We supply welding equipment to workshops that make cylinders, rollers and pipework, and sell it with our own power source. Their round seams are still welded by hand, so we want a floor-standing automatic circular seam welding machine: tube to tube, MIG.

1. It takes tubes of 50 to 600 mm outside diameter and up to 500 kg, with the centre of gravity up to 100 mm off the axis.
2. At least 1,500 mm is clear between the grip and the far-end support. The torch reaches any seam on that length, to within 50 mm of the grip. Tubes up to 300 mm across may be longer than the machine.
3. The free end is carried at every diameter. Tubes with bores of 40 to 130 mm are also pressed together with 2 kN.
4. Short pieces of up to 500 kg, with their centre of gravity up to 50 mm beyond the grip, go from level to upright within 40 s and stay there without power. Seams up to 600 mm across and 250 mm above the grip are welded upright.
5. Seam speed is 250 mm/min at every diameter. The weave is up to 50 mm wide, and the torch stays within 0.5 mm of its path over a turn.
6. It works with our 500 A power source and 380 V control cabinet, which stand apart, and with 15 kg wire spools S 300 (300 x 103 mm). Weld current must not damage bearings.
7. With every movement included it fits 2.3 x 3.4 m of floor and 2.6 m of height. It weighs 2 t at most.
8. It lives with spatter and grinding dust. The operator can stop it from anywhere along its length.
9. We need 240 a year, at a middle price. The maker cuts, welds and machines steel. It has no foundry, and its deburring tumbler takes pieces up to 300 mm.

The designer's answer:

**Turn the tube, keep the arc on top**

The first choice is what moves. A torch carried round a 600 mm tube covers 1.9 m of seam per turn, drags its wire and weld lead along, and welds overhead on the way. If the tube turns, the pool stays on top and the leads don't wind up. So the tube turns in a chuck, on an axis 962 mm above the floor.

At 250 mm/min a 50 mm tube needs 1.6 rpm and a 600 mm tube 0.13 rpm. A 0.55 kW inverter motor drives a 100:1 worm reducer and a 20:118 gear pair: 1,400 / (100 x 5.9) = 2.4 rpm, used up to 2. The unbalanced load asks 500 x 9.81 x 0.1 = 490 N m. The reducer's 118 N m gives 118 x 5.9 x 0.95 = 660 N m at the chuck, which I rate at 650.

The chuck sits on a bought, sealed four-point slewing ring of 400 mm bore. Its own 360 mm bore is open to tubes up to 355 mm. One jaw stroke can't cover the whole range, so the top jaws have two places. They grip 50 to 476 mm from outside, and the backs of their steps grip bores of 246 to 596 mm.

**Tilting half a tonne**

The tilt axis crosses the work axis. The jaw tips lie 296 mm ahead of it, so the load's lever is 346 mm: 500 x 9.81 x 0.346 = 1,700 N m. The head adds about 290 N m, mostly from a 93 kg chuck some 190 mm ahead of the axis. That makes 1,990 N m, or 2,050 N m at the worst angle if the load also sits 100 mm off the work axis.

A worm wheel straight on the trunnion is the simple answer. To keep its tooth force at 5.9 kN it would need a pitch diameter of 2 x 2,050 / 5,900 = 0.69 m, and the pedestal is 265 mm long. I put a spur stage after the worm. A 17-tooth pinion of module 6 drives a sector of a 59-tooth wheel beside the head, with 2,050 / 0.177 = 11.6 kN on the teeth. The bronze wheel then sees 11.6 x 51 = 590 N m, or 5.9 kN at its 100 mm pitch radius.

Worm, pinion and sector are 42CrMo4 with induction-hardened teeth. Four 12 mm dowels on an 88 mm circle take the sector's torque into the head: 2,050 / 0.044 / 4 = 11.6 kN each, or 103 MPa in shear.

A 0.55 kW brake motor and a 10:1 reducer drive the worm. After losses the chain gives 3.75 x 10 x 0.86 x 50 x 0.42 x 3.47 x 0.96 = 2,250 N m. The single-start worm has a lead angle of 4.6 degrees, which should lock by itself, and the brake backs it up. The trunnions run in sealed self-aligning roller bearings, which forgive small errors between two welded pedestals.

**Bringing the torch to the seam**

A gantry would need a second leg and track on the operator's side. A column and boom needs neither. The column runs along the back of the bed on two rails 160 mm apart and can pass the head once the torch is raised.

Upright work sets the strokes. The torch must stand over the tilt axis, at a radius of 300 mm, and well above the jaws. Travel of 2,000 mm takes it to 105 mm past the tilt axis. Reach of 420 mm takes it from 87 mm behind the work axis to 333 mm before it. Lift of 700 mm takes its tip from 893 to 1,593 mm above the floor, while the upright jaws end at 1,258 mm.

All three slides use size 20 profile rails, module 2 racks and the same 0.4 kW brake servo on a 100:1 reducer. The lift decides its size. Saddle and boom weigh about 115 kg, so they need 1,130 N, and 35 N m on a 20 mm pinion radius gives 1,750 N. Travel and reach get 29 / 0.02 = 1,450 N. Bringing the 235 kg carrier to 33 mm/s in 0.2 s takes 39 N, and reach moves less mass, so friction and lead drag have plenty in hand.

At the nose a stepper with a ball screw weaves the torch by 30 mm each way. It gives 150 N at 80 mm/s to a load of about 10 kg. Behind the torch come a hand swivel of 45 degrees each way and two 50 mm trim slides.

**Holding the far end**

A cone for a 600 mm bore would be huge, and rollers alone can't press a joint together. I use both. Two rollers on a hand-wound jack go into three pairs of notches, 100, 200 and 300 mm apart. At 600 mm the jack is 3 mm above its lowest place, and at 50 mm it has used 279 of its 285 mm. It carries 4.9 kN and is rated at 10.

The tailstock has a live cone for bores of 30 to 146 mm. Its barrel winds down 190 mm, so tubes up to about 220 mm can run out above it. Two collars stop the barrel on the work axis. Disc springs behind the quill keep the thrust fairly even as the tube heats and cools. One rail clamp holds about 1.4 kN at a friction of 0.1, too little for 2 kN, so the tailstock has two.

**A bed of tube**

A steel slab of 3 x 1 m, only 100 mm thick, weighs 2.36 t. I weld the bed mostly from 152.4 x 76.2 mm tube with 7.94 mm walls, under a 9.53 mm deck. Each long beam weighs about 78 kg.

At 240 a year, patterns and dies don't pay. Frames are sawn tube and bar with laser- or plasma-cut plate, in S235. Bearing seats, rail pads and carrier faces are machined after welding, since weld heat moves them. Housings and shafts are turned. The cast-iron quill guide and rear cap come from continuous-cast stock. The torch mount is mostly aluminium, to keep the boom's nose light. Edges of pieces too big for the tumbler are broken by hand.

**Current, leads and building order**

Two 250 A brushes press on a copper ring behind the chuck and give the weld current an easier way than the balls. The machine's leads start at one terminal box on the head end. Those of the torch carrier fold back in a tray, climb the column in one drag chain and cross to the boom in another. The head's leads hang in a loop near the tilt axis.

The bed comes first, with its rails. The far pedestal is bolted down, the head goes in sideways, and the near pedestal follows with its gearing built in. Then come the chuck, rest, tailstock, column, saddle, boom, chains and torch. For service, the pedestal covers unscrew, the worm is greased from above, and the upper head face lifts off past the chuck to reach the brushes.

**Against the brief**

The model that follows doesn't have the changes asked for below yet. All of them hold up its release.

1. Diameter: met, 50 to 600 mm, but tubes over 476 mm need a bore the jaws can enter, and the smallest need the top jaws moved. Unbalance: met, 490 of 650 N m; the ring's friction comes out of the difference.
2. Length: met, 1,654 mm from jaw tips to cone point and 1,560 mm to the middle of the rollers. The torch travels to 1,599 mm from the jaw tips, so it covers the 1,500 mm. Nozzle and weave together need 43 mm beside the jaws: met. Long tubes: met, as the bore passes 355 mm. Straight across behind it, the turning motor's lead would be chafed by a turning tube, so three clips hold it to the head plate round the bore, and a tube of 355 mm passes them with 11 mm to spare.
3. Free end: met for tubes that stand out at least 1,050 mm from the jaws, missed for shorter ones. The rails of rest and tailstock end too far from the head, so a shorter tube hangs from the chuck alone and must stay within the tilt drive's rating. The rails and the open bay between them must run on to the chuck, with the bed's stiffness worked out anew. A switch must then bar the tilt until the rest is run back. Cone range: met. Thrust: the two clamps hold 2.8 kN by estimate, to be tested, as is the raised barrel's stiffness on its two rods.
4. Tilt: 26 s at 3.5 degrees/s is quick enough, but the torque isn't shown yet. 2,050 of 2,250 N m leaves under a tenth, and the worm's efficiency of 0.42 is an estimate, so the full load must be raised from level on test. At 100 mm beyond the jaws the rating is used up. Holding without power: met by the brake, which even without friction sees only 2,050 / (3.47 x 50 x 10) = 1.2 N m, a third of the motor's own torque. The jaws' hold on an overhung 500 kg is to be tested. Upright seams: the reach is met, to 335 mm above the jaws and 333 mm radius. The torch leans by 45 degrees at most and can't weave up and down, so the weave is missed on butt seams in an upright wall. The oscillator must be able to turn by 90 degrees at the boom's nose, with its clearances worked out, and its stepper must get a brake, since the ball screw would let the torch drop without power. The torch's weight then takes 10 x 9.81 = 98 of the stepper's 150 N; these seams are then to be tested.
5. Seam speed: met at 50 mm, with 314 mm/min. At 600 mm the motor turns at only 78 rpm, so its heating must be tested. Weave: met with the tube level, 60 mm. The 0.5 mm path: to be tested. The column's narrow track is the weak spot, since 0.01 mm of play at a block becomes up to 0.1 mm at the torch.
6. Spool: met, as the hub and shelf take 300 x 103 mm. Supply: the brushes carry 500 A with nothing in reserve, so their heating at full current is to be tested, and so is how much current still strays through the bearings of ring, rollers and cone. The 21 mm weld lead bends at about 70 mm in the lift chain, which is tight at little over three times its thickness. The chain must get a wider bend, or the lead be split into thinner ones; its life is to be tested.
7. Space: met, 2.02 x 3.08 m and 2.31 m high. Mass: about 1,600 kg by estimate, to be weighed.
8. Dust: the bearings of ring and trunnions are sealed and guide blocks have wipers. The rollers run on sealed 6203-2RS bearings, since dust would fall straight into open ones. The nose before the cone's taper bearings leaves a gap of 0.5 mm round the spindle, so it holds a lip seal. Life in spatter is to be tested. Stopping: met, by a button on the box and one on a pendant that the operator takes along.
9. Manufacture: met with the maker's own trades and bought units. Price: not costed.

design.py (build123d, millimetres) builds the pieces and their assembly, and ends with product, the parts list, where each made piece names the folder of its shop programs. Part 1 of 6:

FILE: design.py
"""Automatic circular seam welding machine: tube to tube, MIG, 50 to 600 mm, 500 kg.

Y runs along the bed from the tail end to the head, X across it towards the operator; the work axis lies over x = 0.
About 1,780 lie between chuck and tail cone. Longer tubes pass through the chuck up to 355 across; wider ones lie on the rest, with the tailstock run off its rails.
"""

import math
from collections import namedtuple
from functools import cache

from build123d import *


X, Y, Z = Vector(1, 0, 0), Vector(0, 1, 0), Vector(0, 0, 1)
BASE, CUT = (Align.CENTER, Align.CENTER, Align.MIN), Mode.SUBTRACT


def frame(origin, z=Z, x=None):
    """A place: its origin, the way of its z axis and of its x axis."""
    return Plane(origin, x or (Y if abs(z.X) > 0.9 else X), z).location


def grid(xs, ys):
    return [(x, y) for x in xs for y in ys]


def corners(x, y):
    return grid((-x, x), (-y, y))


def polar(radius, angle):
    return radius * math.cos(math.radians(angle)), radius * math.sin(math.radians(angle))


def circle(diameter, count, first=0):
    return [polar(diameter / 2, first + 360 * k / count) for k in range(count)]


def turned_by(points, angle):
    return [tuple(Vector(p).rotate(Axis.Z, angle))[:2] for p in points]


def row(start, end, pitch, margin=15):
    """As many places at this pitch as fit between start and end, centred."""
    gaps = int((end - start - 2 * margin) // pitch)
    return [(start + end - gaps * pitch) / 2 + k * pitch for k in range(gaps + 1)]


# Stock: sheet and plate by gauge, bar and tube in inches
COVER_T, TRAY_T, PLATE_5, PLATE_6, PLATE_10, PLATE_13, PLATE_16, PLATE_19, PLATE_25 = 1.9, 2.66, 4.76, 6.35, 9.53, 12.7, 15.88, 19.05, 25.4
BAR_10 = 9.525
TUBE_WALL, TUBE_R = 7.94, 9.5
LEAD_IN, PLAY, PRESS, BUSH_PRESS, WELD_GAP = 0.5, 0.06, 0.04, 0.08, 0.3  # PRESS for ground and reamed faces, BUSH_PRESS for turned ones
EDGE_BREAK = 0.3  # cut edges that a hand meets, on pieces too large for the tumbler, are dressed by hand before the finish
GROUND_16, GROUND_25 = 15.4, 25  # plates that are ground flat after welding
SHIM = 0.5  # DIN 988 rings, picked to set each pair of bearings
SEAT, HOUSED, PIN_FIT = 0.012, 0.03, 0.02  # bearing seats k5 and N7; dowel holes are reamed this much under or over

# Metric screws: coarse pitch, ISO 273 clearance hole, head of ISO 4762, key of ISO 4762 and of ISO 7380 and 10642
PITCH = {3: 0.5, 4: 0.7, 5: 0.8, 6: 1, 8: 1.25, 10: 1.5, 12: 1.75, 16: 2, 20: 2.5}
CLEAR = {3: 3.4, 4: 4.5, 5: 5.5, 6: 6.6, 8: 9, 10: 11, 12: 13.5}
CAP_HEAD = {3: 5.5, 4: 7, 5: 8.5, 6: 10, 8: 13, 10: 16, 12: 18}
CAP_KEY = {3: 2.5, 4: 3, 5: 4, 6: 5, 8: 6, 10: 8, 12: 10}
LOW_KEY = {4: 2.5, 5: 3, 6: 4, 8: 5, 10: 6}
SUNK_HEAD, SUNK_DEPTH = 2.24, 0.4
SENSOR_THREAD = 12  # M12 x 1 proximity switches
LEAD_HOLE, EARTH_LEAD_HOLE = 15, 22  # for rubber bushes
LOCK_WASHER_T, EARTH_LUG_T, EARTH_LUG_R, EARTH_LUG_L = 0.7, 1, 17, 16
Key = namedtuple("Key", "w h in_shaft in_hub")  # DIN 6885
KEY_6, KEY_8, KEY_14 = Key(6, 6, 3.5, 2.8), Key(8, 7, 4, 3.3), Key(14, 9, 5.5, 3.8)

# Bed
BED_L, BEAM_W, BEAM_H, FRAME_TOP = 3000, 76.2, 152.4, 314
NEAR_BEAM_X, INNER_BEAM_X, REAR_BEAM_X = 427, -497, -657
BEAM_Z, DECK = FRAME_TOP - BEAM_H / 2, FRAME_TOP + PLATE_10
BAY_END, DECK_SEAM, DECK_INSET, DECK_NEAR, DECK_FAR = 1200, 2500, 5, 460, -475
CROSS_BEAM_YS = (BEAM_W / 2, BAY_END, 1750, 2300, DECK_SEAM, BED_L - BEAM_W / 2)  # those under the deck
TIE_YS = (528, 1745, 2900)
LEG_YS = (BEAM_H / 2, BED_L / 2, BED_L - BEAM_H / 2)
LEGS = grid((NEAR_BEAM_X, REAR_BEAM_X), LEG_YS) + grid((INNER_BEAM_X,), LEG_YS[1:])  # the inner two
FOOT_Z, FOOT_THREAD, FOOT_PLATE_W = 12.5, 20, 57.15  # levelling screws
TRAY_X, TRAY_W, TRAY_H, TRAY_LIP, TRAY_START, TRAY_L, TRAY_Z, TRAY_R = -749, 102, 45, 18, 418, 1286, 317, 3.2
TRAY_SCREWS, TRAY_ARM_W = (150, TRAY_L - 150), 38.1
TRAY_YS = (TRAY_START, TRAY_START + TRAY_L + 1)  # two lengths
BOX_AT, BOX_SIZE, BOX_SCREWS, BUTTON_X, EARTH_SCREW_AT = (-320, 2870), (240, 150, 130), corners(95, 40), 60, (-80, -170)
PENDANT_X, PENDANT_Z, PENDANT_SIZE = 392, 926, (60, 40, 55)  # the stop button that the operator takes along, parked behind the near pedestal

# Round bed rails SBR30 with open blocks
SBR_X, SBR_START, SBR_D, SBR_H, SBR_BASE, SBR_BLOCK, SBR_TOP = 245, 15, 30, 37, 7, 70, 70
SBR_SCREWS = grid((-20, 20), row(SBR_START, BAY_END, 200))
SBR_HOLES, SBR_HOLE_DEPTH, SBR_BLOCK_H, SBR_INSET = corners(25, 25), 18, 50, 2  # SBR30UU: four blind M8 in the top face
SLED_Z, SLED_HALF = DECK + SBR_TOP, SBR_X + SBR_BLOCK / 2 + SBR_INSET
CLAMP_X, CLAMP_W, CLAMP_LEG, CLAMP_DROP, CLAMP_STRIP, CLAMP_SCREWS, CLAMP_THREAD = -200, 95, 28, 60, 25, (-45, 40, 75), 10
CLAMP_JAW_GAP, CLAMP_JAW_BELOW, CLAMP_R = 0.05, 13, 6  # the V-jaw behind the rail, which keeps the screw's force off the blocks
TOMMY_TIP, TOMMY_BAR, CLAMP_ARM = 3, 60, 150  # the arm works a second clamp behind the tailstock; the two hold 2.8 kN at a friction of 0.1
STOP_ROD_D, STOP_ROD_L, STOP_ROD_X, STOP_ROD_STUD, STOP_ROD_NECK = 22.225, 95, -150, 12.5, (7.7, 2.65)
STOP_ROD_THREAD = 10

# Pedestals
WORK_Z, TILT_Y = 962, 2435
PED_X, PED_Y, PED_L, PED_H, PED_CHAMFER, PED_W = 354, 2290, 265, 707, 60, 88.9
PED_Z, PED_MID = DECK + GROUND_16, PED_X + PLATE_16 + PED_W / 2
PIVOT = (TILT_Y - PED_Y, WORK_Z - PED_Z)
SEAT_W, SEAT_L, SEAT_X = 114, 275, 403
PED_SCREWS, PED_DOWELS = corners(22, 85), [(0, -45), (0, 45)]
COVER_HEIGHTS, COVER_TOP_SCREW, GREASE_AT = (175, 470), 125, 130
DRAIN_HEIGHT = 40
SENSOR_LEAD_HEIGHT = 90
MITRE_ANGLE = 22.5
MITRE = PLATE_13 * math.tan(math.radians(MITRE_ANGLE))

# Tilt bearings and drive: in the near pedestal a self-locking worm on a bronze wheel, beside the head a spur pinion on a sector
TRUNNION_BEARING, BRIDGE_BEARING, WORM_BEARING = (50, 90, 28), (50, 80, 16), (25, 52, 16.25)  # self-aligning BS2-2210-2RS, 6010-2RS, 30205
TRUNNION_SEAT, TILT_SHAFT = TRUNNION_BEARING[0] + 2 * SEAT, TRUNNION_BEARING[0] + SEAT  # m5, k5
HOUSING_D, HOUSING_FLANGE, HOUSING_L, HOUSING_BORE, HOUSING_SCREWS = 106, 138, 31.5, 80, circle(120, 6, 30)
TRUNNION_FLANGE, TRUNNION_FLANGE_T, TRUNNION_SPIGOT, TRUNNION_SPIGOT_L, TRUNNION_COLLAR = 110, 12, 40, 8, 60
TRUNNION_SCREWS, TRUNNION_DOWELS, TRUNNION_DOWEL = circle(88, 6, 30), circle(88, 2, 60) + circle(88, 2, 120), 12
SECTOR_MODULE, SECTOR_TEETH, TILT_PINION_TEETH, SECTOR_BACKLASH = 6, 59, 17, 0.2
SECTOR_W, SECTOR_GAP, SECTOR_HUB, SECTOR_CUT_TEETH, SECTOR_SPARE_TEETH = 25, 2, 132, 19, 2  # spare: past the pinion when the head is level
SECTOR_FIXTURE_HOLES = [polar(125, angle) for angle in (-35, 0, 35)]
WORM_MODULE, WORM_D, WORM_WHEEL_TEETH, WORM_BACKLASH = 4, 50, 50, 0.3
WORM_WHEEL_D, WORM_WHEEL_W, WORM_WHEEL_HUB, WORM_WHEEL_HUB_L, WHEEL_KEY_L = 210, 36, 76, 46, 45
WORM_LEAD, WORM_ANGLE, WORM_CENTRES = math.pi * WORM_MODULE, math.degrees(math.atan(WORM_MODULE / WORM_D)), (WORM_D + WORM_MODULE * WORM_WHEEL_TEETH) / 2
TILT_PINION_Z = WORK_Z - SECTOR_MODULE * (SECTOR_TEETH + TILT_PINION_TEETH) / 2
WORM_Z = TILT_PINION_Z + WORM_CENTRES
SUPPORT_D, SUPPORT_T, TILT_WASHER_D, TILT_WASHER_T = 62, 3, 58, 6
BRIDGE_W, BRIDGE_BORE, BRIDGE_LIP, BRIDGE_ACCESS = 101.6, 73, 1.5, 15
WORM_WHEEL_MID = PED_MID - PED_X  # this and the next two from the pedestal's inner face
BEARING_INSET = WORM_WHEEL_MID + WORM_WHEEL_W / 2 - WORM_WHEEL_HUB_L - SUPPORT_T - TRUNNION_BEARING[2]
BRIDGE_INSET = WORM_WHEEL_MID + WORM_WHEEL_W / 2 + SUPPORT_T
WORM_L, WORM_SHANK, WORM_END, WORM_SEAT_IN = 76, 32, 25, 7
CAP_W, CAP_H, CAP_T, CAP_SPIGOT, CAP_SPIGOT_L, CAP_SCREWS = 84, 94, 10, 62, 18, corners(30, 30)
CARTRIDGE_D, CARTRIDGE_L, CARTRIDGE_SCREWS = 120, 53, corners(13, 41)
LEDGE_W, LEDGE_SCREWS = 52, (-15, 15)
DOG_R, DOG_D, DOG_L, DOG_OUT, DOG_LEAD = 85, 16, 45, 27, 6  # the pin that the two tilt switches sense, DOG_LEAD degrees before it reaches them
TILT, TILT_OVERRUN = 90, 1  # the stop screws stand this far past the working range
TILT_STOP_X, TILT_STOP_ARMS, TILT_STOP_THREAD, TILT_STOP_OUT, TILT_LUG_W, TILT_LUG_L = -312, (-300, 100), 16, 12, 38.1, 60

# Head
HEAD, HEAD_BACK, HEAD_T, HEAD_BORE, RIM_H, FACE_SCREW = 650, 2408, GROUND_25, 370, 69.85, 190
FACE_SEAM = -33  # above it the face lifts off past the chuck, for the brushes
CHEEK_W, CHEEK_BELOW, CHEEK_ABOVE, CHEEK_CORNER = 114.3, 104, 56, 30
RING_BORE, RING_RACE, RING_H, RING_STEP, RING_MODULE, RING_TEETH, TURN_PINION_TEETH, RING_BACKLASH = 400, 480, 56, 6, 5, 118, 20, 0.2
RING_INNER_SCREWS, RING_OUTER_SCREWS, RING_DOWELS, RING_DOWEL = circle(436, 12, 15), circle(530, 12, 15), circle(530, 2), 12
RING_DOWEL_SLOT = 14, RING_DOWEL + PLAY  # the second dowel stands in a radial slot, which takes up the scatter of the bought ring's holes
RING_FOOT_D, REGISTER = RING_RACE - 2, 3  # slewing ring, chuck and reducers are centred in recesses this deep
RING_Z = HEAD_T - REGISTER
TURN_PINION_AT = polar(RING_MODULE * (RING_TEETH + TURN_PINION_TEETH) / 2, -45)
TURN_PINION_W, TURN_SHAFT, TURN_COLLAR, TURN_SPACER_D, TURN_SPACER_T, TURN_SPIGOT, TURN_SPIGOT_L = 46, 25, 33, 120, 25, 50, 8
EARTH_D, EARTH_BORE, ADAPTER_D, FACE_BORE, ADAPTER_T = 580, 500, 570, 576, 18.6
SHIELD_D, SHIELD_T, SHIELD_Z = 610, TRAY_T, RING_Z + RING_H  # it keeps the teeth's grease off the brush track
EARTH_Z = SHIELD_Z + SHIELD_T
ADAPTER_Z = EARTH_Z + PLATE_10
ADAPTER_TOP = ADAPTER_Z + ADAPTER_T
BRUSH_ANGLES, BRUSH_W, BRUSH_POSTS, BRUSH_LEAD, POST_D, POST_L = (45, 135), 80, grid((335,), (-56, 56)), 362, 20, 54
INDEX_AT, BOND_SCREW_X = (0, 252), -50
CLIP_R, CLIP_ANGLES, CLIP_W, CLIP_BORE, CLIP_LEAD_Z, CLIP_FOOT, CLIP_SCREW_X = 197, (210, 240, 270), 15, 13, 9, 3, 17  # they hold the turning motor's lead round the bore, between the ring's screws

# Chuck, lever operated
CHUCK_D, CHUCK_BORE, CHUCK_T, CHUCK_HUB, CHUCK_HUB_T, CHUCK_SINK, SCROLL_D = 600, 360, 88, 430, 48, 15, 540
CHUCK_SCREWS = circle(400, 3, 45) + circle(400, 3, 75)
JAW_ANGLES, JAW_W, JAW_TIP, JAW_STEP, JAW_TRAVEL, SCROLL_PITCH, LEVER_R = (0, 120, 240), 44, 103, 60, (-40, 135), 20, 422
TOP_JAW_T, TOP_JAW_H, JAW_SCREW_R, JAW_SCREW_PITCH, TENON = 20, 75, 260, 38, (12, 4)
JAW_SCREWS = [(JAW_SCREW_R - k * JAW_SCREW_PITCH, 0) for k in range(3)]
# The top jaws grip tubes of 126 to 476 from outside, and from 50 when they are set one hole further in; the backs of their steps grip bores of 246 to 596.

# Worm reducers: centre distance, width, half length, reach past the worm, input flange and its size, bore, key, face screws, input shaft, pilot
Reducer = namedtuple("Reducer", "centres width half beyond flange flange_d bore key screws thread shaft pilot")
REDUCER_40 = Reducer(40, 72, 50, 31, 70, 80, 18, KEY_6, tuple(circle(75, 4, 45)), 6, 14, 0)
REDUCER_50 = Reducer(50, 92, 60, 34, 80, 140, WORM_END, KEY_8, tuple(circle(85, 4, 45)), 8, 14, 70)
REDUCER_63 = Reducer(63, 104, 72, 39, 95, 140, TURN_SHAFT, KEY_8, tuple(circle(95, 4, 45)), 8, 14, 80)
SERVO_W, SERVO_L, SERVO_SCREWS, MOTOR_L, MOTOR_SCREWS, INPUT_FLANGE_T = 80, 112, circle(90, 4, 45), 205, circle(115, 4, 45), 8
KEY_L, WASHER_T, TURN_WASHER_T, PILOT_H = 40, 5, 7, 2.5

# Profile rails of size 20, racks and pinions
RAIL_W, RAIL_H, RAIL_GRIP, RAIL_SCREW_PITCH, GUIDE_H, BLOCK_L, BLOCK_HOLES = 20, 17.5, 9, 60, 30, 77.5, corners(18, 16)
RACK_MODULE, PINION_TEETH, PINION_W, PINION_COLLAR, PINION_CLEAR, RACK_W, RACK_OFF, RACK_HOLE = 2, 20, 20, 26, 1.5, 19.05, 25, 7
RACK_PITCH, PINION_R, RACK_BACKLASH, RACK_SPARE = math.pi * RACK_MODULE, RACK_MODULE * PINION_TEETH / 2, 0.1, 4
MAIN_RAIL = -(RACK_OFF + RACK_W - RACK_MODULE + PINION_R)
PAD_W, WIDE_PAD_W, PAD_T, TRACK_PAD_T = 25.4, 57.15, 9.1, 25  # pads are ground level after welding
STOP_L, STOP_H, STOP_SCREWS, BUFFER_D, BUFFER_L, BUFFER_H, SENSOR_AHEAD = 40, 28.575, (18, 32), 12, 10, 21, 22
MOTOR_PLATE, MOTOR_PLATE_EARS, MOTOR_PLATE_BORE, EAR_SLOT, PINION_HOLE = (50, -76, 98), grid((-35, 35), (-62, 84)), 32, 19, 58
GUARD_W, GUARD_D, GUARD_FROM, GUARD_H, GUARD_LIP, GUARD_R, GUARD_SCREWS = 66, 48, -13, 35, 20, 2, grid((-44, 44), (10,))  # under the travel pinion

# Column, saddle and boom
COLUMN_X, COLUMN_Y, COLUMN_W, COLUMN_D, COLUMN_TOP = -577, 1087, 203.2, 101.6, 2080
LIFT_GAUGE, REACH_GAUGE = 140, 124
CARRIAGE_TOP = FRAME_TOP + TRACK_PAD_T + GUIDE_H + GROUND_16
COLUMN_STOP_H, COLUMN_STOP_T = 152.4, 38.1
SADDLE_Y = COLUMN_Y - PAD_T - GUIDE_H - GROUND_16
RIB_D, RIB_XS, RIB_Z, RIB_H, RIB_SCREWS, RIB_DOWEL = 88.5, (-596, -541), 1502, 84, (22, 66), 44
BOOM_TAIL, BOOM_L, BOOM_Z, BOOM_W, BOOM_H, BOOM_R, BOOM_WALL = -792, 786, 1553, 76.2, 177.8, 6.5, 6.35
BOOM_BACK = SADDLE_Y - RIB_D - GROUND_16 - GUIDE_H - PAD_T
BOOM_FRONT, BOOM_TOP, BOOM_NOSE = BOOM_BACK - BOOM_W, BOOM_Z + BOOM_H / 2, BOOM_TAIL + BOOM_L

# A slideway's place lies under its pinion, on the pads: x along the rails, y from the main rail to the other, z towards the carrier
Slideway = namedtuple("Slideway", "place gauge blocks stroke pad ends plate ears sensor_line")
TRAVEL = Slideway(frame((REAR_BEAM_X - MAIN_RAIL, 1000, FRAME_TOP + TRACK_PAD_T), Z, -Y), INNER_BEAM_X - REAR_BEAM_X, (-235, 105), (-1670, 330),
                  TRACK_PAD_T, (-1, 1), (-308, 180, -98, 126), [(u, -v) for u, v in MOTOR_PLATE_EARS], INNER_BEAM_X - REAR_BEAM_X + MAIN_RAIL)
LIFT = Slideway(frame((COLUMN_X + LIFT_GAUGE / 2 + MAIN_RAIL, COLUMN_Y - PAD_T, 1642), -Y, Z), LIFT_GAUGE, (-130, -30), (-327, 373),
                PAD_T, (1,), (-205, 85, -104, 113), [(u, -v) for u, v in MOTOR_PLATE_EARS], LIFT_GAUGE + MAIN_RAIL + 8)
REACH = Slideway(frame((-697, BOOM_BACK + PAD_T, BOOM_Z - REACH_GAUGE / 2 - MAIN_RAIL), Y, -X), REACH_GAUGE, (-182, 8), (-420, 0),
                 PAD_T, (-1, 1), (-256, 96, -86, 85), [(v, u) for u, v in MOTOR_PLATE_EARS], MAIN_RAIL)

CARRIAGE_HUB, SADDLE_HUB, HUB_SCREWS, HUB_SOCKETS = (-250, 18), (-170, 0), (-23.5, 23.5), (-13.5, -4.5, 4.5, 13.5)  # sensor distributors

# Drag chains
Chain = namedtuple("Chain", "w h radius long short still")
LIFT_CHAIN, LIFT_CHAIN_Z = Chain(96, 54, 98, 1492, 190, 19), 2028
REACH_CHAIN, REACH_CHAIN_X = Chain(110, 56, 131, 680, 146, 8), -684
CHAIN_PITCH, CHAIN_WALL, CHAIN_BAR, CHAIN_SCREW_IN, CHAIN_SCREWS = 58, 7, 5, 16, (-18, 18)
CHAIN_TRAY_X, CHAIN_TRAY_L, CHAIN_TRAY_W, CHAIN_TRAY_H = -806, 800, 122, 56
CHAIN_TRAY_Y = BOOM_FRONT + 4 + CHAIN_TRAY_W / 2
CHAIN_SCREW_Y, CHAIN_TRAY_SCREWS, FEEDER_LEAD_X = BOOM_FRONT + BOOM_W / 2 + 6, (-569, -279), -105
BRACKET_X, BRACKET_W, BRACKET_Z, BRACKET_R, BRACKET_SCREWS = -680, 34, 1692, 5.6, grid((-672, -654), (1702, 1718))

# Feeder shelf and spool
SHELF_X, SHELF_L, SHELF_W, SHELF_TOP = -922, 328, 204, 1550
GUSSET_XS, GUSSET_L, GUSSET_H, GUSSET_TIP = (-777, SHELF_X + SHELF_L - PLATE_6), 95, 38.1, 12
SHELF_SCREWS = [-747, -687, -627]
SPOOL_AT, SPOOL_D, SPOOL_W, SPOOL_BORE = (-880, 663, 1708), 300, 103, 51  # EN ISO 544 spool S 300
SPOOL_POST_W, SPOOL_POST_GAP = 76.2, 12
FEEDER_AT, FEEDER_BASE, FEEDER_SCREWS, INSULATOR_SCREWS = (-660, 672), (124, 70), grid((-53, 54), (22,)), grid((-30, 30), (-20, 20))

# Oscillator
TORCH_Y, WEAVE_Z, WEAVE, NOSE_H = 870, 1589, 30, 95
WEAVE_X = BOOM_NOSE + PLATE_10
WEAVE_D, WEAVE_H, WEAVE_BACK, WEAVE_WALL, SLIDER_W, SLIDER_H, SLIDER_FROM, SLIDER_TO = 114.3, 88.9, 12, 16, 44.45, 76.2, 22, 136
WEAVE_HALF = SLIDER_W / 2 + WEAVE + WEAVE_WALL
WEAVE_RODS, WEAVE_SCREW_X, WEAVE_NUT_D, WEAVE_LEAD = (36, 100), 66, 18, 4
WEAVE_ROD_D, WEAVE_ROD_HOLE, WEAVE_BUSH_D, WEAVE_BUSH_L = 12.7, 12.8, 22.225, 31.75  # ball bush LMB8UU
WEAVE_WALLS = WEAVE_WALL / 2 - WEAVE_HALF, WEAVE_HALF - WEAVE_WALL / 2
WEAVE_MOUNT, WEAVE_LID_SCREWS, WEAVE_ROD_SCREWS = grid((-34, 0), (-26, 29)), grid((12, 82), WEAVE_WALLS), grid(WEAVE_RODS, WEAVE_WALLS)
STEPPER_W, STEPPER_L, STEPPER_PILOT, STEPPER_SCREWS = 42, 48, 22, corners(15.5, 15.5)  # NEMA 17
HOME_AT, POCKET_R = (31, 26), 10
GREASE_CAP_D, GREASE_CAP_T, GREASE_CAP_X, GREASE_HOLE, GREASE_CAP_SCREWS = 86, 7, 60, 14, circle(60, 2)

# Swivel, trim slides and torch
SWIVEL, SWIVEL_D, SWIVEL_T, STUB_D, STUB_L, SWIVEL_SCREWS, SWIVEL_PIN_R, SWIVEL_PIN = 45, 96, 18, 20, 30, corners(14, 24), 38, 6
SWIVEL_ARC_W, SWIVEL_ARC_DEPTH = SWIVEL_PIN + 0.2, 7
SWIVEL_GROOVE = 2, 1.5
KNUCKLE_L, KNUCKLE_W, KNUCKLE_BELOW, KNUCKLE_ABOVE, KNUCKLE_RECESS = 52, 56, 48, 58, 28
KNUCKLE_LUG_T, KNUCKLE_STEP, LEVER_ANGLE = 18, 26, 200  # the lever's screw stands in the lug and presses on the ring's face, opposite the pin
TRIM, TRIM_W, TRIM_H, TRIM_BASE, TRIM_WALL, TRIM_AXIS, TRIM_RISE = 25, 57.15, 34.925, 7.5, 12, 20, 33
TRIM_NUT_L, TRIM_NUT_H, TRIM_NUT_TOP, TRIM_RODS, TRIM_ROD_D, TRIM_THREAD, TRIM_SCREWS = 46, 31.75, 40, (-18, 18), 7.938, 8, corners(15, 15)
TRIM_HALF, TRIM_ROD_GROUND, TRIM_ROD_HOLE = TRIM_NUT_L / 2 + TRIM + TRIM_WALL, TRIM_ROD_D - 0.045, 7.87
ARM_W, ARM_L, ARM_ABOVE, ARM_SCREWS = 44.45, 231, 23, (-13, 13)
TORCH_X, TORCH_TIP, TORCH_D, SLEEVE_D, SLEEVE_FLANGE, SLEEVE_LIP = 333, 1220, 36, 43, 48, 4
HOLDER_T, HOLDER_D, HOLDER_EAR, HOLDER_EAR_W, HOLDER_SLIT = 19, 60, 54, 26, 4.5

# Screw jacks of roller rest and tailstock, and the guide rods of the rest
JACK_H, JACK_HEAD, JACK_WORM, JACK_SCREWS, JACK_TUBE, JACK_LEAD, JACK_RATIO = 92, 21, (-31, 48), corners(53, 28), 34, 5, 6
ROD_D, COLLAR_D, COLLAR_L = 31.75, 44, 22
BOSS_D, BOSS_H, BOSS_SPIGOT, BOSS_BELOW, BUSH_D, BUSH_FLANGE, BUSH_FLANGE_T = 75, 30, 56, 42, 41, 68, 7
REST_WHEEL_D, TAIL_WHEEL_D, HANDWHEEL_BORE = 160, 125, 14

# Roller rest
REST_Y, REST_FRONT, REST_L, REST_LIFT, REST_FORWARD = 997, 890, 194, 285, 110
REST_BOX_L, REST_BOX_W, REST_BOX_H, REST_RODS, REST_ROD_L, REST_SHAFT = 344, 124, 66.675, (-120, 120), 415, 98
REST_TOP = SLED_Z + PLATE_13 + REST_BOX_H + PLATE_13
LUG_L, LUG_W, LUG_H, LUG_SCREWS = 70, 19.05, 25.4, (-18, 18)
CRADLE_L, CRADLE_W, CRADLE_MID, CRADLE_END = 394, 41.275, 54, 82
CRADLE_Z = REST_TOP + JACK_H + JACK_HEAD
NOTCHES, NOTCH_W = [(50, 50), (100, 55), (150, 60)], CLEAR[10]
ROLLER_D, ROLLER_W, ROLLER_BEARING, AXLE_THREAD, AXLE_COLLAR = 72, 33, (17, 40, 12), 10, 22  # 6203-2RS

# Tailstock
TAIL_Y, TAIL_FRONT, TAIL_L, TAIL_BACK = 239, 83, 294, 40
STAND_L, STAND_FOOT, STAND_TOP, STAND_H, STAND_SCREWS = 260, 146, 74.5, 326, (40, 290)
STAND_Z, STAND_LEAN = SLED_Z + PLATE_16, math.degrees(math.atan((STAND_FOOT - STAND_TOP) / STAND_H))
BARREL_Z, BARREL_D, BARREL_BORE, BARREL_FLAT, BARREL_SEAT = 772, 152.4, 101.6, 70, 104
TAIL_LIFT, TAIL_STROKE = WORK_Z - BARREL_Z, 200  # the barrel is wound up until two collars stop it on the work axis, and is locked there
FOOT_W, FOOT_L, FOOT_SCREWS, TAIL_SHAFT = 76.2, 220, grid((-22,), (55, 100)) + grid((22,), (-55, -100)), 165
TAIL_RODS, TAIL_ROD_D, TAIL_ROD_L, STOP_COLLAR_D, STOP_COLLAR_L, STOP_COLLAR_SCREW = [(-15, -77), (15, 77)], 44.45, 346, 70, 17.5, (28.5, 8)
TAIL_BOSS_D, TAIL_BOSS_H, TAIL_BOSS_SPIGOT, TAIL_BOSS_BELOW, BARREL_LOCK_Z = 69, 105, 62, 17, 22
TAIL_BOSS_TUBE, TAIL_BUSH_D, TAIL_BUSH_L, TAIL_BUSH_FLANGE_T, BARREL_LOCK_HOLE = 50.8, 51.5, 25, 5, 17
BARREL_FLAT_L = FOOT_L + 4
TAIL_SHELF_TOP = BARREL_Z - BARREL_FLAT - PLATE_16 - JACK_H - JACK_HEAD
END_D, REAR_CAP_T, REAR_CAP_SPIGOT, GUIDE_T, GUIDE_SPIGOT, END_SCREWS = 157, 26, 8, 28, 90, circle(130, 4, 45)
QUILL_D, QUILL_L, QUILL_FRONT, QUILL, QUILL_BORE, QUILL_KEY, QUILL_THREAD, QUILL_RUN_OUT = 80, 210, 400, 60, 22, 7, 20, 8
NUT_D, NUT_L, NUT_FLANGE, NUT_FLANGE_T, SPRING_STACK, THRUST_COLLAR, QUILL_JOURNAL = 34, 34, 50, 8, 10, (44, 8), 25
THRUST_BEARING = QUILL_JOURNAL, 42, 11  # 51105
KNOB_D, KNOB_L, KNOB_RECESS, KNOB_DEPTH, KNOB_BORE, KNOB_KEY_L = 88, 32, 62, 10, 18, 16
HANDLE_D, HANDLE_L, HANDLE_IN, HANDLE_ANGLE = 10, 45, 15, 190
NOSE_D, NOSE_T, NOSE_SCREWS, SPINDLE_SPAN, SPINDLE_COLLAR, SPINDLE_END = 144, 20, circle(67, 4, 45), 30, 31, (20, 30)
CONE_D, CONE_GAP, CONE_RIM, CONE_L, CONE_TIP = 146, 12, 23, 70, 30  # the cone itself
CONE_SEAL = WORM_BEARING[0], 35, 7  # lip seal in the quill's nose


# ---------------------------------------------------------------- features that many pieces share

def at(points, z):
    return [(x, y, z) for x, y in points]


def block(x0, x1, y0, y1, z0, z1, mode=Mode.ADD):
    with Locations((x0, y0, z0)):
        Box(x1 - x0, y1 - y0, z1 - z0, align=Align.MIN, mode=mode)


def bosses(points, diameter, height, way=Z, mode=Mode.ADD):
    with Locations(*[frame(p, way) for p in points]):
        Cylinder(diameter / 2, height, align=BASE, mode=mode)


def holes(points, diameter, depth, face=Z):
    """Holes into the face that looks that way; a tapped hole has its thread's major diameter."""
    bosses(points, diameter, depth, -face, CUT)


def counterbores(points, thread, depth, face=Z):
    holes(points, CLEAR[thread], depth, face)
    holes(points, CAP_HEAD[thread] + 1, thread + SUNK_DEPTH, face)


def countersinks(points, thread, depth, face=Z):
    holes(points, CLEAR[thread], depth, face)
    with Locations(*[frame(p, -face) for p in points]):
        Cone(SUNK_HEAD * thread / 2, thread / 2, (SUNK_HEAD - 1) * thread / 2, align=BASE, mode=CUT)


def bore(point, diameter, depth, face=Z):
    """A seat with a lead-in at its mouth."""
    holes([point], diameter, depth, face)
    with Locations(frame(point, -face)):
        Cone(diameter / 2 + LEAD_IN, diameter / 2, LEAD_IN, align=BASE, mode=CUT)


def break_edges(cut_faces, openings=False):
    """All round the outline of each of these faces, and round its openings if asked, but not where two of the faces meet."""
    outlines = [edge for face in cut_faces for edge in (face if openings else face.outer_wire()).edges()]
    chamfer([edge for edge in outlines if outlines.count(edge) == 1], EDGE_BREAK)


def narrow_faces(thickness):
    """The cut faces of a folded piece."""
    return faces().filter_by(lambda face: face.area < thickness * face.outer_wire().length / 2)


def keyseat(key, diameter, middle, length, side=X):
    """A round-ended seat in a shaft along z."""
    with BuildSketch(Plane(side * (diameter / 2 - key.in_shaft) + Z * middle, Z, side)) as seat:
        SlotOverall(length, key.w)
    extrude(seat.sketch, key.h, mode=CUT)


def keyway(key, diameter, z0, z1, both=False):
    top = diameter / 2 + key.in_hub
    block(-top if both else 0, top, -key.w / 2, key.w / 2, z0, z1, CUT)


def steps(*rows):
    """The corners of a stepped outline, from rows of diameter, start and end."""
    return list(dict.fromkeys(corner for d, z0, z1 in rows for corner in ((d / 2, z0), (d / 2, z1))))


def half_section(outside, inside=None, edge=LEAD_IN):
    """What is revolved about z for a turned piece; its square outer corners are chamfered."""
    inside = inside or [(0, outside[0][1]), (0, outside[-1][1])]
    ring, points = [Vector(r, z) for r, z in outside + inside[::-1]], []
    for before, corner, after in zip(ring[-1:] + ring, ring, ring[1:] + ring[:1]):
        come, go = corner - before, after - corner
        if edge and corner.X > 0 and come.normalized().cross(go.normalized()).Z > 0.99 and min(come.length, go.length) > 1.5 * edge:
            points += [corner - come.normalized() * edge, corner + go.normalized() * edge]
        else:
            points.append(corner)
    with BuildSketch(Plane.XZ) as section:
        Polygon(*points, align=None)
    return section.sketch


def tube_section(width, height, radius=TUBE_R, wall=TUBE_WALL):
    with BuildSketch() as section:
        RectangleRounded(width, height, radius)
        RectangleRounded(width - 2 * wall, height - 2 * wall, radius - wall, mode=CUT)
    return section.sketch


def folded_section(plane, points, thickness, radius):
    """Bent sheet, from the corners of its middle line."""
    with BuildSketch(plane) as section:
        with BuildLine():
            FilletPolyline(*points, radius=radius + thickness / 2)
            offset(amount=thickness / 2, side=Side.BOTH, kind=Kind.ARC)
        make_face()
        for end, inner in ((points[0], points[1]), (points[-1], points[-2])):
            way = Vector(end) - Vector(inner)
            with Locations(Location(end, math.degrees(math.atan2(way.Y, way.X)))):
                Rectangle(thickness, 2 * thickness, align=(Align.MIN, Align.CENTER), mode=CUT)
    return section.sketch


def gear_outline(module, teeth, backlash, first=0, addendum=1):
    """Involute teeth of 20 degrees; one of them points along the angle first."""
    pitch, pressure = module * teeth / 2, math.radians(20)
    base, tip, root = pitch * math.cos(pressure), pitch + addendum * module, pitch - 1.25 * module

    def half(radius):
        roll = math.acos(min(base / radius, 1))
        return math.degrees((math.pi * module / 2 - backlash) / (2 * pitch) + math.tan(pressure) - pressure - math.tan(roll) + roll)

    def rounding(share):
        """Radius and half angle of the tooth's foot, as the corner of the hob leaves it."""
        along, corner = share * (pitch - root) / math.tan(pressure), (math.pi * module / 2 + backlash) / 2 - (pitch - root) * math.tan(pressure)
        return math.hypot(root, along), 180 / teeth - math.degrees(math.atan(along / root) + (corner - along) / pitch)

    foot = [rounding(share) for share in (0, 0.8, 1)]
    flank, edges = [foot[2]] + [(r, half(r)) for r in ((foot[2][0] + tip) / 2, tip)], []
    for k in range(teeth):
        mid = first + 360 * k / teeth
        arcs = [[polar(r, mid + side * a) for r, a in curve[::-side]] for side, curve in ((-1, foot), (-1, flank), (1, flank), (1, foot))]
        arcs.insert(2, [arcs[1][2], polar(tip, mid), arcs[2][0]])
        edges += [*(Edge.make_three_point_arc(*arc) for arc in arcs), Edge.make_line(arcs[-1][2], polar(root, mid + 360 / teeth - foot[0][1]))]
    return Face(Wire(edges))


def sold_as(name, builder):
    builder.part.label = name
    return builder.part


# ---------------------------------------------------------------- standard parts

def hex_socket(across, z, depth):
    with BuildSketch(Plane.XY.offset(z)) as socket:
        RegularPolygon(across / 2, 6, major_radius=False)
    extrude(socket.sketch, -depth, mode=CUT)


def shank(d, length):
    return [(d / 2 - 0.6, -length), (d / 2, 0.6 - length)]


@cache
def cap_screw(d, length):
    with BuildPart() as screw:
        r = CAP_HEAD[d] / 2
        revolve(half_section(shank(d, length) + [(d / 2, 0), (r, 0), (r, 0.9 * d), (r - 0.09 * d, d)], edge=0), Axis.Z)
        hex_socket(CAP_KEY[d], d, 0.55 * d)
    return sold_as(f"ISO4762 M{d}x{length}", screw)


@cache
def sunk_screw(d, length):
    with BuildPart() as screw:
        revolve(half_section(shank(d, length) + [(d / 2, -0.62 * d), (SUNK_HEAD * d / 2, 0)], edge=0), Axis.Z)
        hex_socket(LOW_KEY[d], 0, 0.44 * d)
    return sold_as(f"ISO10642 M{d}x{length}", screw)


@cache
def button_screw(d, length):
    with BuildPart() as screw:
        r = 0.95 * d if d < 6 else 0.875 * d
        revolve(half_section(shank(d, length) + [(d / 2, 0), (r, 0), (r, 0.08 * d), (0.75 * r, 0.37 * d), (0.42 * d, 0.55 * d)], edge=0), Axis.Z)
        hex_socket(LOW_KEY[d], 0.55 * d, 0.33 * d)
    return sold_as(f"ISO7380 M{d}x{length}", screw)


@cache
def set_screw(d, length):
    with BuildPart() as screw:
        revolve(half_section(shank(d, length) + [(d / 2, 0)], edge=0), Axis.Z)
        hex_socket(d / 2, 0, 0.6 * d)
    return sold_as(f"ISO4026 M{d}x{length}", screw)


def make_dog_screw():
    """Its tip is the origin."""
    with BuildPart() as screw:
        revolve(half_section(steps((QUILL_KEY, 0, 5), (10, 5, 40))), Axis.Z)
        hex_socket(5, 40, 6)
    return screw.part


def hex_bolt(d, length, across, height):
    with BuildPart() as screw:
        with BuildSketch():
            RegularPolygon(across / 2, 6, major_radius=False)
        extrude(amount=height)
        revolve(half_section(shank(d, length) + [(d / 2, 0)], edge=0), Axis.Z)
    return sold_as(f"ISO4017 M{d}x{length}", screw)


def nut(d, across, height):
    with BuildPart() as part:
        with BuildSketch():
            RegularPolygon(across / 2, 6, major_radius=False)
            Circle(d / 2, mode=CUT)
        extrude(amount=height)
    return part.part


def make_stop_nut():
    with BuildPart() as part:
        add(nut(TILT_STOP_THREAD, 24, 14.8))
    return sold_as(f"ISO4032 M{TILT_STOP_THREAD}", part)


def make_lock_nut():
    with BuildPart() as part:
        add(nut(8, 13, 6.8))
        revolve(half_section([(6.1, 6.8), (6.1, 8.3), (5.2, 9.2)], steps((8, 6.8, 9.2)), 0), Axis.Z)
    return sold_as("ISO7040 M8", part)


@cache
def dowel(d, length):
    with BuildPart() as pin:
        revolve(half_section(steps((d, 0, length)), edge=0.1 * d), Axis.Z)
    return sold_as(f"ISO2338 {d}x{length}", pin)


def threaded_rod(d, length):
    with BuildPart() as rod:
        revolve(half_section(steps((d, -length, 0))), Axis.Z)
    return sold_as(f"ROD M{d}x{length}", rod)


@cache
def sleeve(inside, outside, length, edge=0.3):
    with BuildPart() as ring:
        revolve(half_section(steps((outside, 0, length)), steps((inside, 0, length)), edge), Axis.Z)
    return ring.part


@cache
def parallel_key(key, diameter, length):
    """As it lies in a shaft along z, with its middle at z = 0."""
    with BuildPart() as part:
        with BuildSketch(Plane(X * (diameter / 2 - key.in_shaft), Z, X)):
            SlotOverall(length, key.w)
        extrude(amount=key.h)
    return part.part


def make_wheel_key():
    """Square-ended; it lies like the others."""
    with BuildPart() as key:
        floor = TILT_SHAFT / 2 - KEY_14.in_shaft
        block(floor, floor + KEY_14.h, -KEY_14.w / 2, KEY_14.w / 2, -WHEEL_KEY_L / 2, WHEEL_KEY_L / 2)
    return key.part


@cache
def sealed_bearing(size):
    """The inner and the outer ring, standing on z = 0."""
    d, outside, width = size
    race = lambda gap: [((d + outside) / 4 + gap + rise, z) for rise, z in ((0, 0), (2, width / 2), (0, width))]
    with BuildPart() as inner:
        revolve(half_section(race(0), steps((d, 0, width))), Axis.Z)
    with BuildPart() as outer:
        revolve(half_section(steps((outside, 0, width)), race(0.03)), Axis.Z)
    return inner.part, outer.part


@cache
def taper_bearing(size):
    """The cone, whose back stands on z = 0, and the cup, whose back is at the top."""
    d, outside, width = size
    big, small = (0.35 * d + 0.65 * outside) / 2, (0.65 * d + 0.35 * outside) / 2
    race = lambda z: big + (small - big) * z / width
    with BuildPart() as cone:
        revolve(half_section([(race(0), 0), (race(width - 1), width - 1)], steps((d, 0, width - 1))), Axis.Z)
    with BuildPart() as cup:
        revolve(half_section(steps((outside, 2, width)), [(race(2) + 0.03, 2), (race(width) + 0.03, width)]), Axis.Z)
    return cone.part, cup.part


@cache
def proximity_switch(reach):
    """Its lock nut stands on z = 0, its tip reaches through the wall, and its plug points to +z."""
    with BuildPart() as switch:
        revolve(half_section(steps((SENSOR_THREAD, -reach, 24), (10, 24, 36))), Axis.Z)
        with BuildSketch():
            RegularPolygon(8.5, 6, major_radius=False)
        extrude(amount=4)
    return switch.part


def make_buffer():
    with BuildPart() as buffer:
        revolve(half_section(steps((4, -6, 0), (BUFFER_D, 0, BUFFER_L))), Axis.Z)
    return buffer.part


@cache
def cable_bush(hole, length):
    """Its collar stands on z = 0."""
    with BuildPart() as bush:
        revolve(half_section(steps((hole, -length, 0), (hole + 4, 0, 2)), steps((hole - 4, -length, 2))), Axis.Z)
    return bush.part


def make_earth_lug():
    """Its ring lies on z = 0, and its barrel points to -z."""
    with BuildPart() as lug:
        with BuildSketch():
            SlotCenterPoint((EARTH_LUG_R / 2, 0), (0, 0), 10)
            Circle(CLEAR[6] / 2, mode=CUT)
        extrude(amount=EARTH_LUG_T)
        bosses([(EARTH_LUG_R, 0, 0)], 7, EARTH_LUG_L, -Z)
    return lug.part


def make_lead_clip():
    """It stands on z = 0, and the lead runs along y."""
    with BuildPart() as clip:
        bosses([(0, -CLIP_W / 2, CLIP_LEAD_Z)], CLIP_BORE + 4, CLIP_W, Y)
        block(-4, CLIP_SCREW_X + 7, -CLIP_W / 2, CLIP_W / 2, 0, CLIP_FOOT)
        holes([(0, CLIP_W / 2, CLIP_LEAD_Z)], CLIP_BORE, CLIP_W, Y)
        holes([(CLIP_SCREW_X, 0, CLIP_FOOT)], CLEAR[5], CLIP_FOOT)
    return clip.part


def make_grease_nipple():
    with BuildPart() as nipple:
        revolve(half_section(steps((6, -6, 0)) + [(4, 0), (4, 3), (2.2, 4), (3.2, 7), (2, 9)], steps((2, -6, 9)), edge=0), Axis.Z)
    return nipple.part


# ---------------------------------------------------------------- bought units

@cache
def reducer(size):
    """Case, wheel and worm. The output runs along z; the worm lies at +y, and the motor comes from +x."""
    a, side, half = size.centres, size.width / 2, size.half
    hub, worm_d, journal = size.bore + 12, 0.62 * a, size.shaft + 8
    wheel_d = 2 * a - worm_d - 1
    with BuildPart() as case:
        with BuildSketch():
            with Locations((0, size.beyond / 2 + (a - half) / 2)):
                RectangleRounded(2 * half - 8, half + a + size.beyond - 8, 10)
        extrude(amount=side - 10, both=True)
        bosses([(0, 0, -side)], 2 * half - 2, 2 * side)
        for x, y in grid((-half, half - 16), (-half, a + size.beyond - 16)):
            for z in (-side + 1, side - 13):
                block(x, x + 16, y, y + 16, z, z + 12)
        for z in (-0.42 * side, -1.5, 0.42 * side - 3):
            block(-half + 8, half - 8, -half, a + size.beyond, z, z + 3)
        bosses([(-half, a, 0)], 1.15 * a, half + size.flange - INPUT_FLANGE_T, X)
        with BuildSketch(Plane((size.flange, a, 0), Y, X)):
            RectangleRounded(SERVO_W, SERVO_W, 6) if size.flange_d == SERVO_W else Circle(size.flange_d / 2)
            with Locations(*(SERVO_SCREWS if size.flange_d == SERVO_W else MOTOR_SCREWS)):
                Circle((5 if size.flange_d == SERVO_W else 8) / 2, mode=CUT)
        extrude(amount=-INPUT_FLANGE_T)
        for way in (1, -1):
            if size.pilot:
                bosses([(0, 0, way * side)], size.pilot, PILOT_H, Z * way)
            holes([(0, 0, way * (side + PILOT_H))], hub + 16, 3 + PILOT_H, Z * way)
            holes(at(size.screws, way * side), size.thread, 14, Z * way)
        holes([(0, 0, side)], hub + PLAY, 2 * side)
        holes([(0, 0, 12.05)], wheel_d + 2, 24.1)
        holes([(size.flange, a, 0)], journal + PLAY, size.flange + half - 6, X)
        holes([(20.05, a, 0)], worm_d + 2, 40.1, X)
    with BuildPart() as wheel:
        revolve(half_section(steps((hub, -side, -12), (wheel_d, -12, 12), (hub, 12, side)), steps((size.bore, -side, side))), Axis.Z)
        keyway(size.key, size.bore, -side, side)
    with BuildPart() as worm:
        bosses([(7 - half, a, 0)], journal, half + size.flange - 9, X)
        bosses([(-20, a, 0)], worm_d, 40, X)
        holes([(size.flange, a, 0)], size.shaft, 32, X)
        block(size.flange - 32, size.flange, a, a + size.shaft / 2 + 2.3, -2.5, 2.5, CUT)
    return case.part, wheel.part, worm.part


@cache
def rotor(diameter, length):
    """The shaft points to +z from the motor's flange, with its key at +x."""
    with BuildPart() as part:
        revolve(half_section(steps((15, 8 - length, 20 - length), (diameter, 20 - length, -18), (15, -18, 0), (14, 0, 30))), Axis.Z)
        block(0, 9, -2.5, 2.5, 6, 28)
    return part.part


def rotor_room(diameter, length):
    holes([(0, 0, 0)], 15 + PLAY, length - 7)
    holes([(0, 0, -17.95)], diameter + 1, length - 37.9)


def make_servo():
    with BuildPart() as motor:
        with BuildSketch():
            Rectangle(SERVO_W, SERVO_W)
            chamfer(vertices(), 15)
        extrude(amount=-SERVO_L)
        with BuildSketch():
            RectangleRounded(SERVO_W, SERVO_W, 6)
        extrude(amount=-8)
        holes(at(corners(*SERVO_SCREWS[0]), -8), 11, SERVO_L)
        holes(at(SERVO_SCREWS, 0), CLEAR[5], 8)
        bosses([(-SERVO_W / 2, 0, 22 - SERVO_L)], 20, 14, -X)
        rotor_room(40, SERVO_L - 20)
    return motor.part


def make_motor(gland=1):
    """Three-phase motor of frame 71, with cooling fins; its terminal box lies at +x, with the gland turned to +y or -y."""
    with BuildPart() as motor:
        with BuildSketch(Plane.XY.offset(-34)):
            Circle(60)
            with PolarLocations(64, 32):
                Rectangle(14, 3.5)
        extrude(amount=86 - MOTOR_L)
        revolve(half_section(steps((128, 48 - MOTOR_L, 52 - MOTOR_L), (84, 52 - MOTOR_L, -8), (140, -8, 0))), Axis.Z)
        block(55, 78, -36, 36, -112, -38)
        with BuildSketch(Plane((78, 0, -75), Y, X)):
            RectangleRounded(62, 62, 8)
        extrude(amount=24)
        bosses([(88, 31 * gland, -75)], 22, 14, Y * gland)
        holes(at(MOTOR_SCREWS, 0), CLEAR[8], 10)
        rotor_room(66, MOTOR_L - 48)
    return motor.part


def make_motor_cowl():
    with BuildPart() as cowl:
        outside = [(58, -MOTOR_L), (69, 5 - MOTOR_L), (72, 14 - MOTOR_L), (72, 52 - MOTOR_L)]
        revolve(half_section(outside, [(0, -MOTOR_L), (0, 2 - MOTOR_L), (56, 2 - MOTOR_L), (64, 10 - MOTOR_L), (64, 52 - MOTOR_L)], edge=0), Axis.Z)
        holes(at(circle(84, 12) + circle(44, 6), 2 - MOTOR_L), 14, 2)
    return cowl.part


def make_worm_wheel():
    """The middle of its rim is z = 0, and there a tooth points to +x."""
    half, pitch = WORM_WHEEL_W / 2, WORM_MODULE * WORM_WHEEL_TEETH / 2
    twist = math.degrees(WORM_WHEEL_W * math.tan(math.radians(WORM_ANGLE)) / pitch)
    with BuildPart() as wheel:
        teeth = gear_outline(WORM_MODULE, WORM_WHEEL_TEETH, WORM_BACKLASH, -twist / 2, (WORM_WHEEL_D / 2 - pitch) / WORM_MODULE)
        add(Solid.extrude_linear_with_rotation(teeth.moved(Pos(0, 0, -half)), (0, 0, -half), (0, 0, WORM_WHEEL_W), twist))
        with BuildSketch(Plane.XZ):
            with Locations((WORM_CENTRES, 0)):
                Circle(WORM_D / 2 - WORM_MODULE)
        revolve(axis=Axis.Z, mode=CUT)
        for way in (1, -1):
            holes([(0, 0, way * half)], WORM_WHEEL_D - 50, WORM_WHEEL_W / 4, Z * way)
        bosses([(0, 0, half)], WORM_WHEEL_HUB, WORM_WHEEL_HUB_L, -Z)
        bore((0, 0, half - WORM_WHEEL_HUB_L), TILT_SHAFT + SEAT, WORM_WHEEL_HUB_L, -Z)
        keyway(KEY_14, TILT_SHAFT, half - WORM_WHEEL_HUB_L, half, both=True)
    return wheel.part


def rail_section(gap=0.0):
    half = [(RAIL_W / 2, 0), (RAIL_W / 2, 6), (7, 8), (7, 11), (RAIL_W / 2, 13), (RAIL_W / 2, RAIL_H)]
    half = [(y + gap, z + gap * (z == RAIL_H)) for y, z in half]
    with BuildSketch(Plane.YZ) as section:
        Polygon(*half, *[(-y, z) for y, z in half[::-1]], align=None)
    return section.sketch


def rail_ends(way):
    return way.blocks[0] - BLOCK_L / 2 + way.stroke[0], way.blocks[1] + BLOCK_L / 2 + way.stroke[1]


def rail_screws(way):
    return row(*rail_ends(way), RAIL_SCREW_PITCH)


def profile_rail(way):
    start, end = rail_ends(way)
    with BuildPart() as rail:
        extrude(rail_section().moved(Pos(start, 0, 0)), end - start, dir=X)
        holes([(u, 0, RAIL_H) for u in rail_screws(way)], 6, RAIL_H)
        holes([(u, 0, RAIL_H) for u in rail_screws(way)], 9.5, RAIL_H - RAIL_GRIP)
    return rail.part


@cache
def make_guide_block():
    with BuildPart() as guide:
        block(-25, 25, -22, 22, 4.6, GUIDE_H)
        block(-BLOCK_L / 2, BLOCK_L / 2, -21, 21, 5, GUIDE_H - 1)
        extrude(rail_section(0.04), BLOCK_L, both=True, mode=CUT)
        holes(at(BLOCK_HOLES, GUIDE_H), 5, 7)
    return guide.part


def make_round_rail():
    with BuildPart() as rail:
        with BuildSketch(Plane.XZ.offset(-SBR_START)):
            Polygon((-30, 0), (30, 0), (30, SBR_BASE), (12, SBR_BASE), (5, 24), (-5, 24), (-12, SBR_BASE), (-30, SBR_BASE), align=None)
            with Locations((0, SBR_H)):
                Circle(SBR_D / 2)
        extrude(amount=SBR_START - BAY_END)
        holes(at(SBR_SCREWS, SBR_BASE), CLEAR[6], SBR_BASE)
    return rail.part


@cache
def make_round_block():
    """Its top face is z = 0."""
    with BuildPart() as guide:
        with BuildSketch(Plane.XZ):
            Rectangle(SBR_BLOCK, SBR_BLOCK_H, align=(Align.CENTER, Align.MAX))
            with Locations((0, SBR_H - SBR_TOP)):
                Circle((SBR_D + PLAY) / 2, mode=CUT)
                Rectangle(20, SBR_D, align=(Align.CENTER, Align.MAX), mode=CUT)
            with Locations((-SBR_BLOCK / 2, -14), (SBR_BLOCK / 2, -14)):
                Rectangle(3, 4, mode=CUT)
        extrude(amount=SBR_BLOCK / 2, both=True)
        holes(at(SBR_HOLES, 0), 8, SBR_HOLE_DEPTH)
    return guide.part


def tommy_screw(short, long):
    """Its tip is the origin; its bar stands out this far to -y and to +y."""
    with BuildPart() as screw:
        revolve(half_section(steps((8, 0, TOMMY_TIP), (CLAMP_THREAD, TOMMY_TIP, 128), (18, 128, 152))), Axis.Z)
        bosses([(0, -short, 140)], 10, short + long, Y)
    return screw.part


def make_slewing_inner():
    with BuildPart() as ring:
        race, foot, mid = RING_RACE / 2, RING_FOOT_D / 2, RING_H / 2
        outside = [(foot, 0), (foot, mid - 9), (race + 8, mid), (foot, mid + 9), (foot, RING_H - RING_STEP)]
        revolve(half_section(outside, steps((RING_BORE, 0, RING_H - RING_STEP)), 1), Axis.Z)
        holes(at(RING_INNER_SCREWS, 0), 12, 24, -Z)
    return ring.part

def make_slewing_gear():
    with BuildPart() as ring:
        race, mid = RING_RACE / 2, RING_H / 2
        extrude(gear_outline(RING_MODULE, RING_TEETH, RING_BACKLASH, -45).moved(Pos(0, 0, RING_STEP)), RING_H - RING_STEP, dir=Z)
        room = [(race + 0.5, 0), (race + 0.5, mid - 7.56), (race + 8.06, mid), (race + 0.5, mid + 7.56), (race + 0.5, RING_H)]
        revolve(half_section(room, edge=0), Axis.Z, mode=CUT)
        holes(at(RING_OUTER_SCREWS, RING_H), 12, 26)
        holes(at(RING_DOWELS, RING_H), RING_DOWEL - PIN_FIT, 16)
        holes(at([INDEX_AT], RING_STEP), 12, 5, -Z)
    return ring.part


def make_brush_holder():
    """It stands on its posts at z = 0; x is the radius from the work axis."""
    with BuildPart() as holder:
        half = BRUSH_W / 2
        block(SHIELD_D / 2 + 3, 350, -half - 5, half + 5, 0, 13.5)
        block(350, 376, -17, 17, 0, 13.5)
        block(324, 346, -half - 26, half + 26, 0, 4)
        block(SHIELD_D / 2, 345, -half - 0.05, half + 0.05, 2.7, 10.8, CUT)
        holes(at(BRUSH_POSTS, 4), CLEAR[6], 4)
        bosses([(BRUSH_LEAD, 0, 0)], 16, 18, -Z)
    return holder.part


def make_brush():
    with BuildPart() as brush:
        block(280, 345, -BRUSH_W / 2, BRUSH_W / 2, 2.75, 10.75)
        holes([(0, 0, 12)], EARTH_D, 12)
    return brush.part


def jaw_section(top, gap=0.0):
    half = [(JAW_W / 2, CHUCK_HUB_T), (JAW_W / 2, 66), (JAW_W / 2 - 7, 66), (JAW_W / 2 - 7, 80), (JAW_W / 2, 80), (JAW_W / 2, top)]
    half = [(y + gap, z + gap * {66: 1, 80: -1}.get(z, 0)) for y, z in half]
    with BuildSketch(Plane.YZ) as section:
        Polygon(*half, *[(-y, z) for y, z in half[::-1]], align=None)
    return section.sketch


def make_chuck_body():
    with BuildPart() as body:
        with BuildSketch(Plane.YZ) as pad:
            Polygon((-62, CHUCK_T), (62, CHUCK_T), (50, CHUCK_T + 10), (-50, CHUCK_T + 10), align=None)
        guides = [Rot(0, 0, angle) for angle in JAW_ANGLES]
        for turn in guides:
            extrude(turn * pad.sketch, CHUCK_D / 2, dir=turn.x_axis.direction)
        revolve(half_section(steps((CHUCK_D, 0, 2 * CHUCK_T)), steps((CHUCK_BORE, 0, 2 * CHUCK_T)), 0), Axis.Z, mode=Mode.INTERSECT)
        outside = steps((CHUCK_HUB, 0, 16), (CHUCK_HUB + 26, 16, 25.95), (CHUCK_HUB, 25.95, CHUCK_HUB_T), (CHUCK_D, CHUCK_HUB_T, CHUCK_T))
        revolve(half_section(outside, steps((CHUCK_BORE, 0, CHUCK_T)), 0), Axis.Z)
        for turn in guides:
            extrude(turn * jaw_section(CHUCK_T + TOP_JAW_T, 0.04), CHUCK_D, dir=turn.x_axis.direction, mode=CUT)
        holes(at(CHUCK_SCREWS, CHUCK_T), 14, CHUCK_T)
        holes(at(CHUCK_SCREWS, CHUCK_T), 20, CHUCK_SINK)
    return body.part


def make_chuck_scroll():
    with BuildPart() as scroll:
        revolve(half_section(steps((SCROLL_D, 26, CHUCK_HUB_T - 0.05)), steps((CHUCK_HUB + PLAY, 26, CHUCK_HUB_T - 0.05)), 1), Axis.Z)
    return scroll.part


def make_chuck_lever():
    with BuildPart() as lever:
        with BuildSketch(Plane.XY.offset(32)):
            with Locations((LEVER_R, 0)):
                RectangleRounded(LEVER_R / 2, 42, 6, align=(Align.MAX, Align.CENTER))
            Circle(SCROLL_D / 2, mode=CUT)
        extrude(amount=10)
    return lever.part


def make_chuck_jaw():
    """The master jaw, with two places for the top jaw."""
    with BuildPart() as jaw:
        extrude(jaw_section(CHUCK_T).moved(Pos(JAW_TIP, 0, 0)), CHUCK_D / 2 - JAW_TIP, dir=X)
        for x in row(JAW_TIP, CHUCK_D / 2, SCROLL_PITCH, 8):
            block(x - 5, x + 5, -JAW_W / 2, JAW_W / 2, CHUCK_HUB_T, CHUCK_HUB_T + 6, CUT)
        with Locations(*[(x - JAW_SCREW_PITCH / 2, 0, CHUCK_T) for x, _ in JAW_SCREWS[:2]]):
            Box(TENON[0] + PLAY, JAW_W, 2 * TENON[1] + 1, mode=CUT)
        holes(at(JAW_SCREWS, CHUCK_T), 12, 22)
    return jaw.part


def make_top_jaw():
    with BuildPart() as jaw:
        block(JAW_TIP, CHUCK_D / 2, -JAW_W / 2, JAW_W / 2, CHUCK_T, CHUCK_T + TOP_JAW_T)
        block(JAW_TIP, JAW_TIP + JAW_STEP, -JAW_W / 2, JAW_W / 2, CHUCK_T, CHUCK_T + TOP_JAW_H)
        with Locations((JAW_SCREW_R - JAW_SCREW_PITCH / 2, 0, CHUCK_T)):
            Box(TENON[0], JAW_W, 2 * TENON[1])
        counterbores(at(JAW_SCREWS[:2], CHUCK_T + TOP_JAW_T), 12, TOP_JAW_T)
    return jaw.part


@cache
def screw_jack(stroke, shaft):
    """Case, lifting screw and worm. The case stands on z = 0, and the worm's shaft ends at y = shaft."""
    (x, z), side = JACK_WORM, math.copysign(1, shaft)
    with BuildPart() as case:
        with BuildSketch():
            RectangleRounded(124, 78, 8)
        extrude(amount=12)
        outside = steps((JACK_TUBE, -stroke - 20, 0), (78, 0, 70), (66, 70, 78), (78, 78, 84), (44, 84, JACK_H))
        revolve(half_section(outside, edge=1), Axis.Z)
        bosses([(x, -39, z)], 46, 78, Y)
        holes([(0, 0, JACK_H)], 22 + PLAY, JACK_H)
        holes([(0, 0, 0)], 29, stroke + 17)
        holes([(x, 39 * side, z)], HANDWHEEL_BORE + PLAY, 72, Y * side)
        holes([(x, -20.05, z)], 39.5, 40.1, -Y)
        holes(at(JACK_SCREWS, 12), CLEAR[8], 12)
        holes(at(JACK_SCREWS, JACK_H), 15, JACK_H - 12)
    with BuildPart() as screw:
        revolve(half_section(steps((28, -stroke - 12, -stroke), (22, -stroke, JACK_H), (36, JACK_H, JACK_H + JACK_HEAD))), Axis.Z)
        holes([(0, 0, JACK_H + JACK_HEAD)], 10, 20)
    with BuildPart() as worm:
        bosses([(x, shaft, z)], HANDWHEEL_BORE, abs(shaft) + 32, -Y * side)
        bosses([(x, -20, z)], 39, 40, Y)
        block(x, x + 9, shaft - 12 * side - 10, shaft - 12 * side + 10, z - 2.5, z + 2.5)
    return case.part, screw.part, worm.part
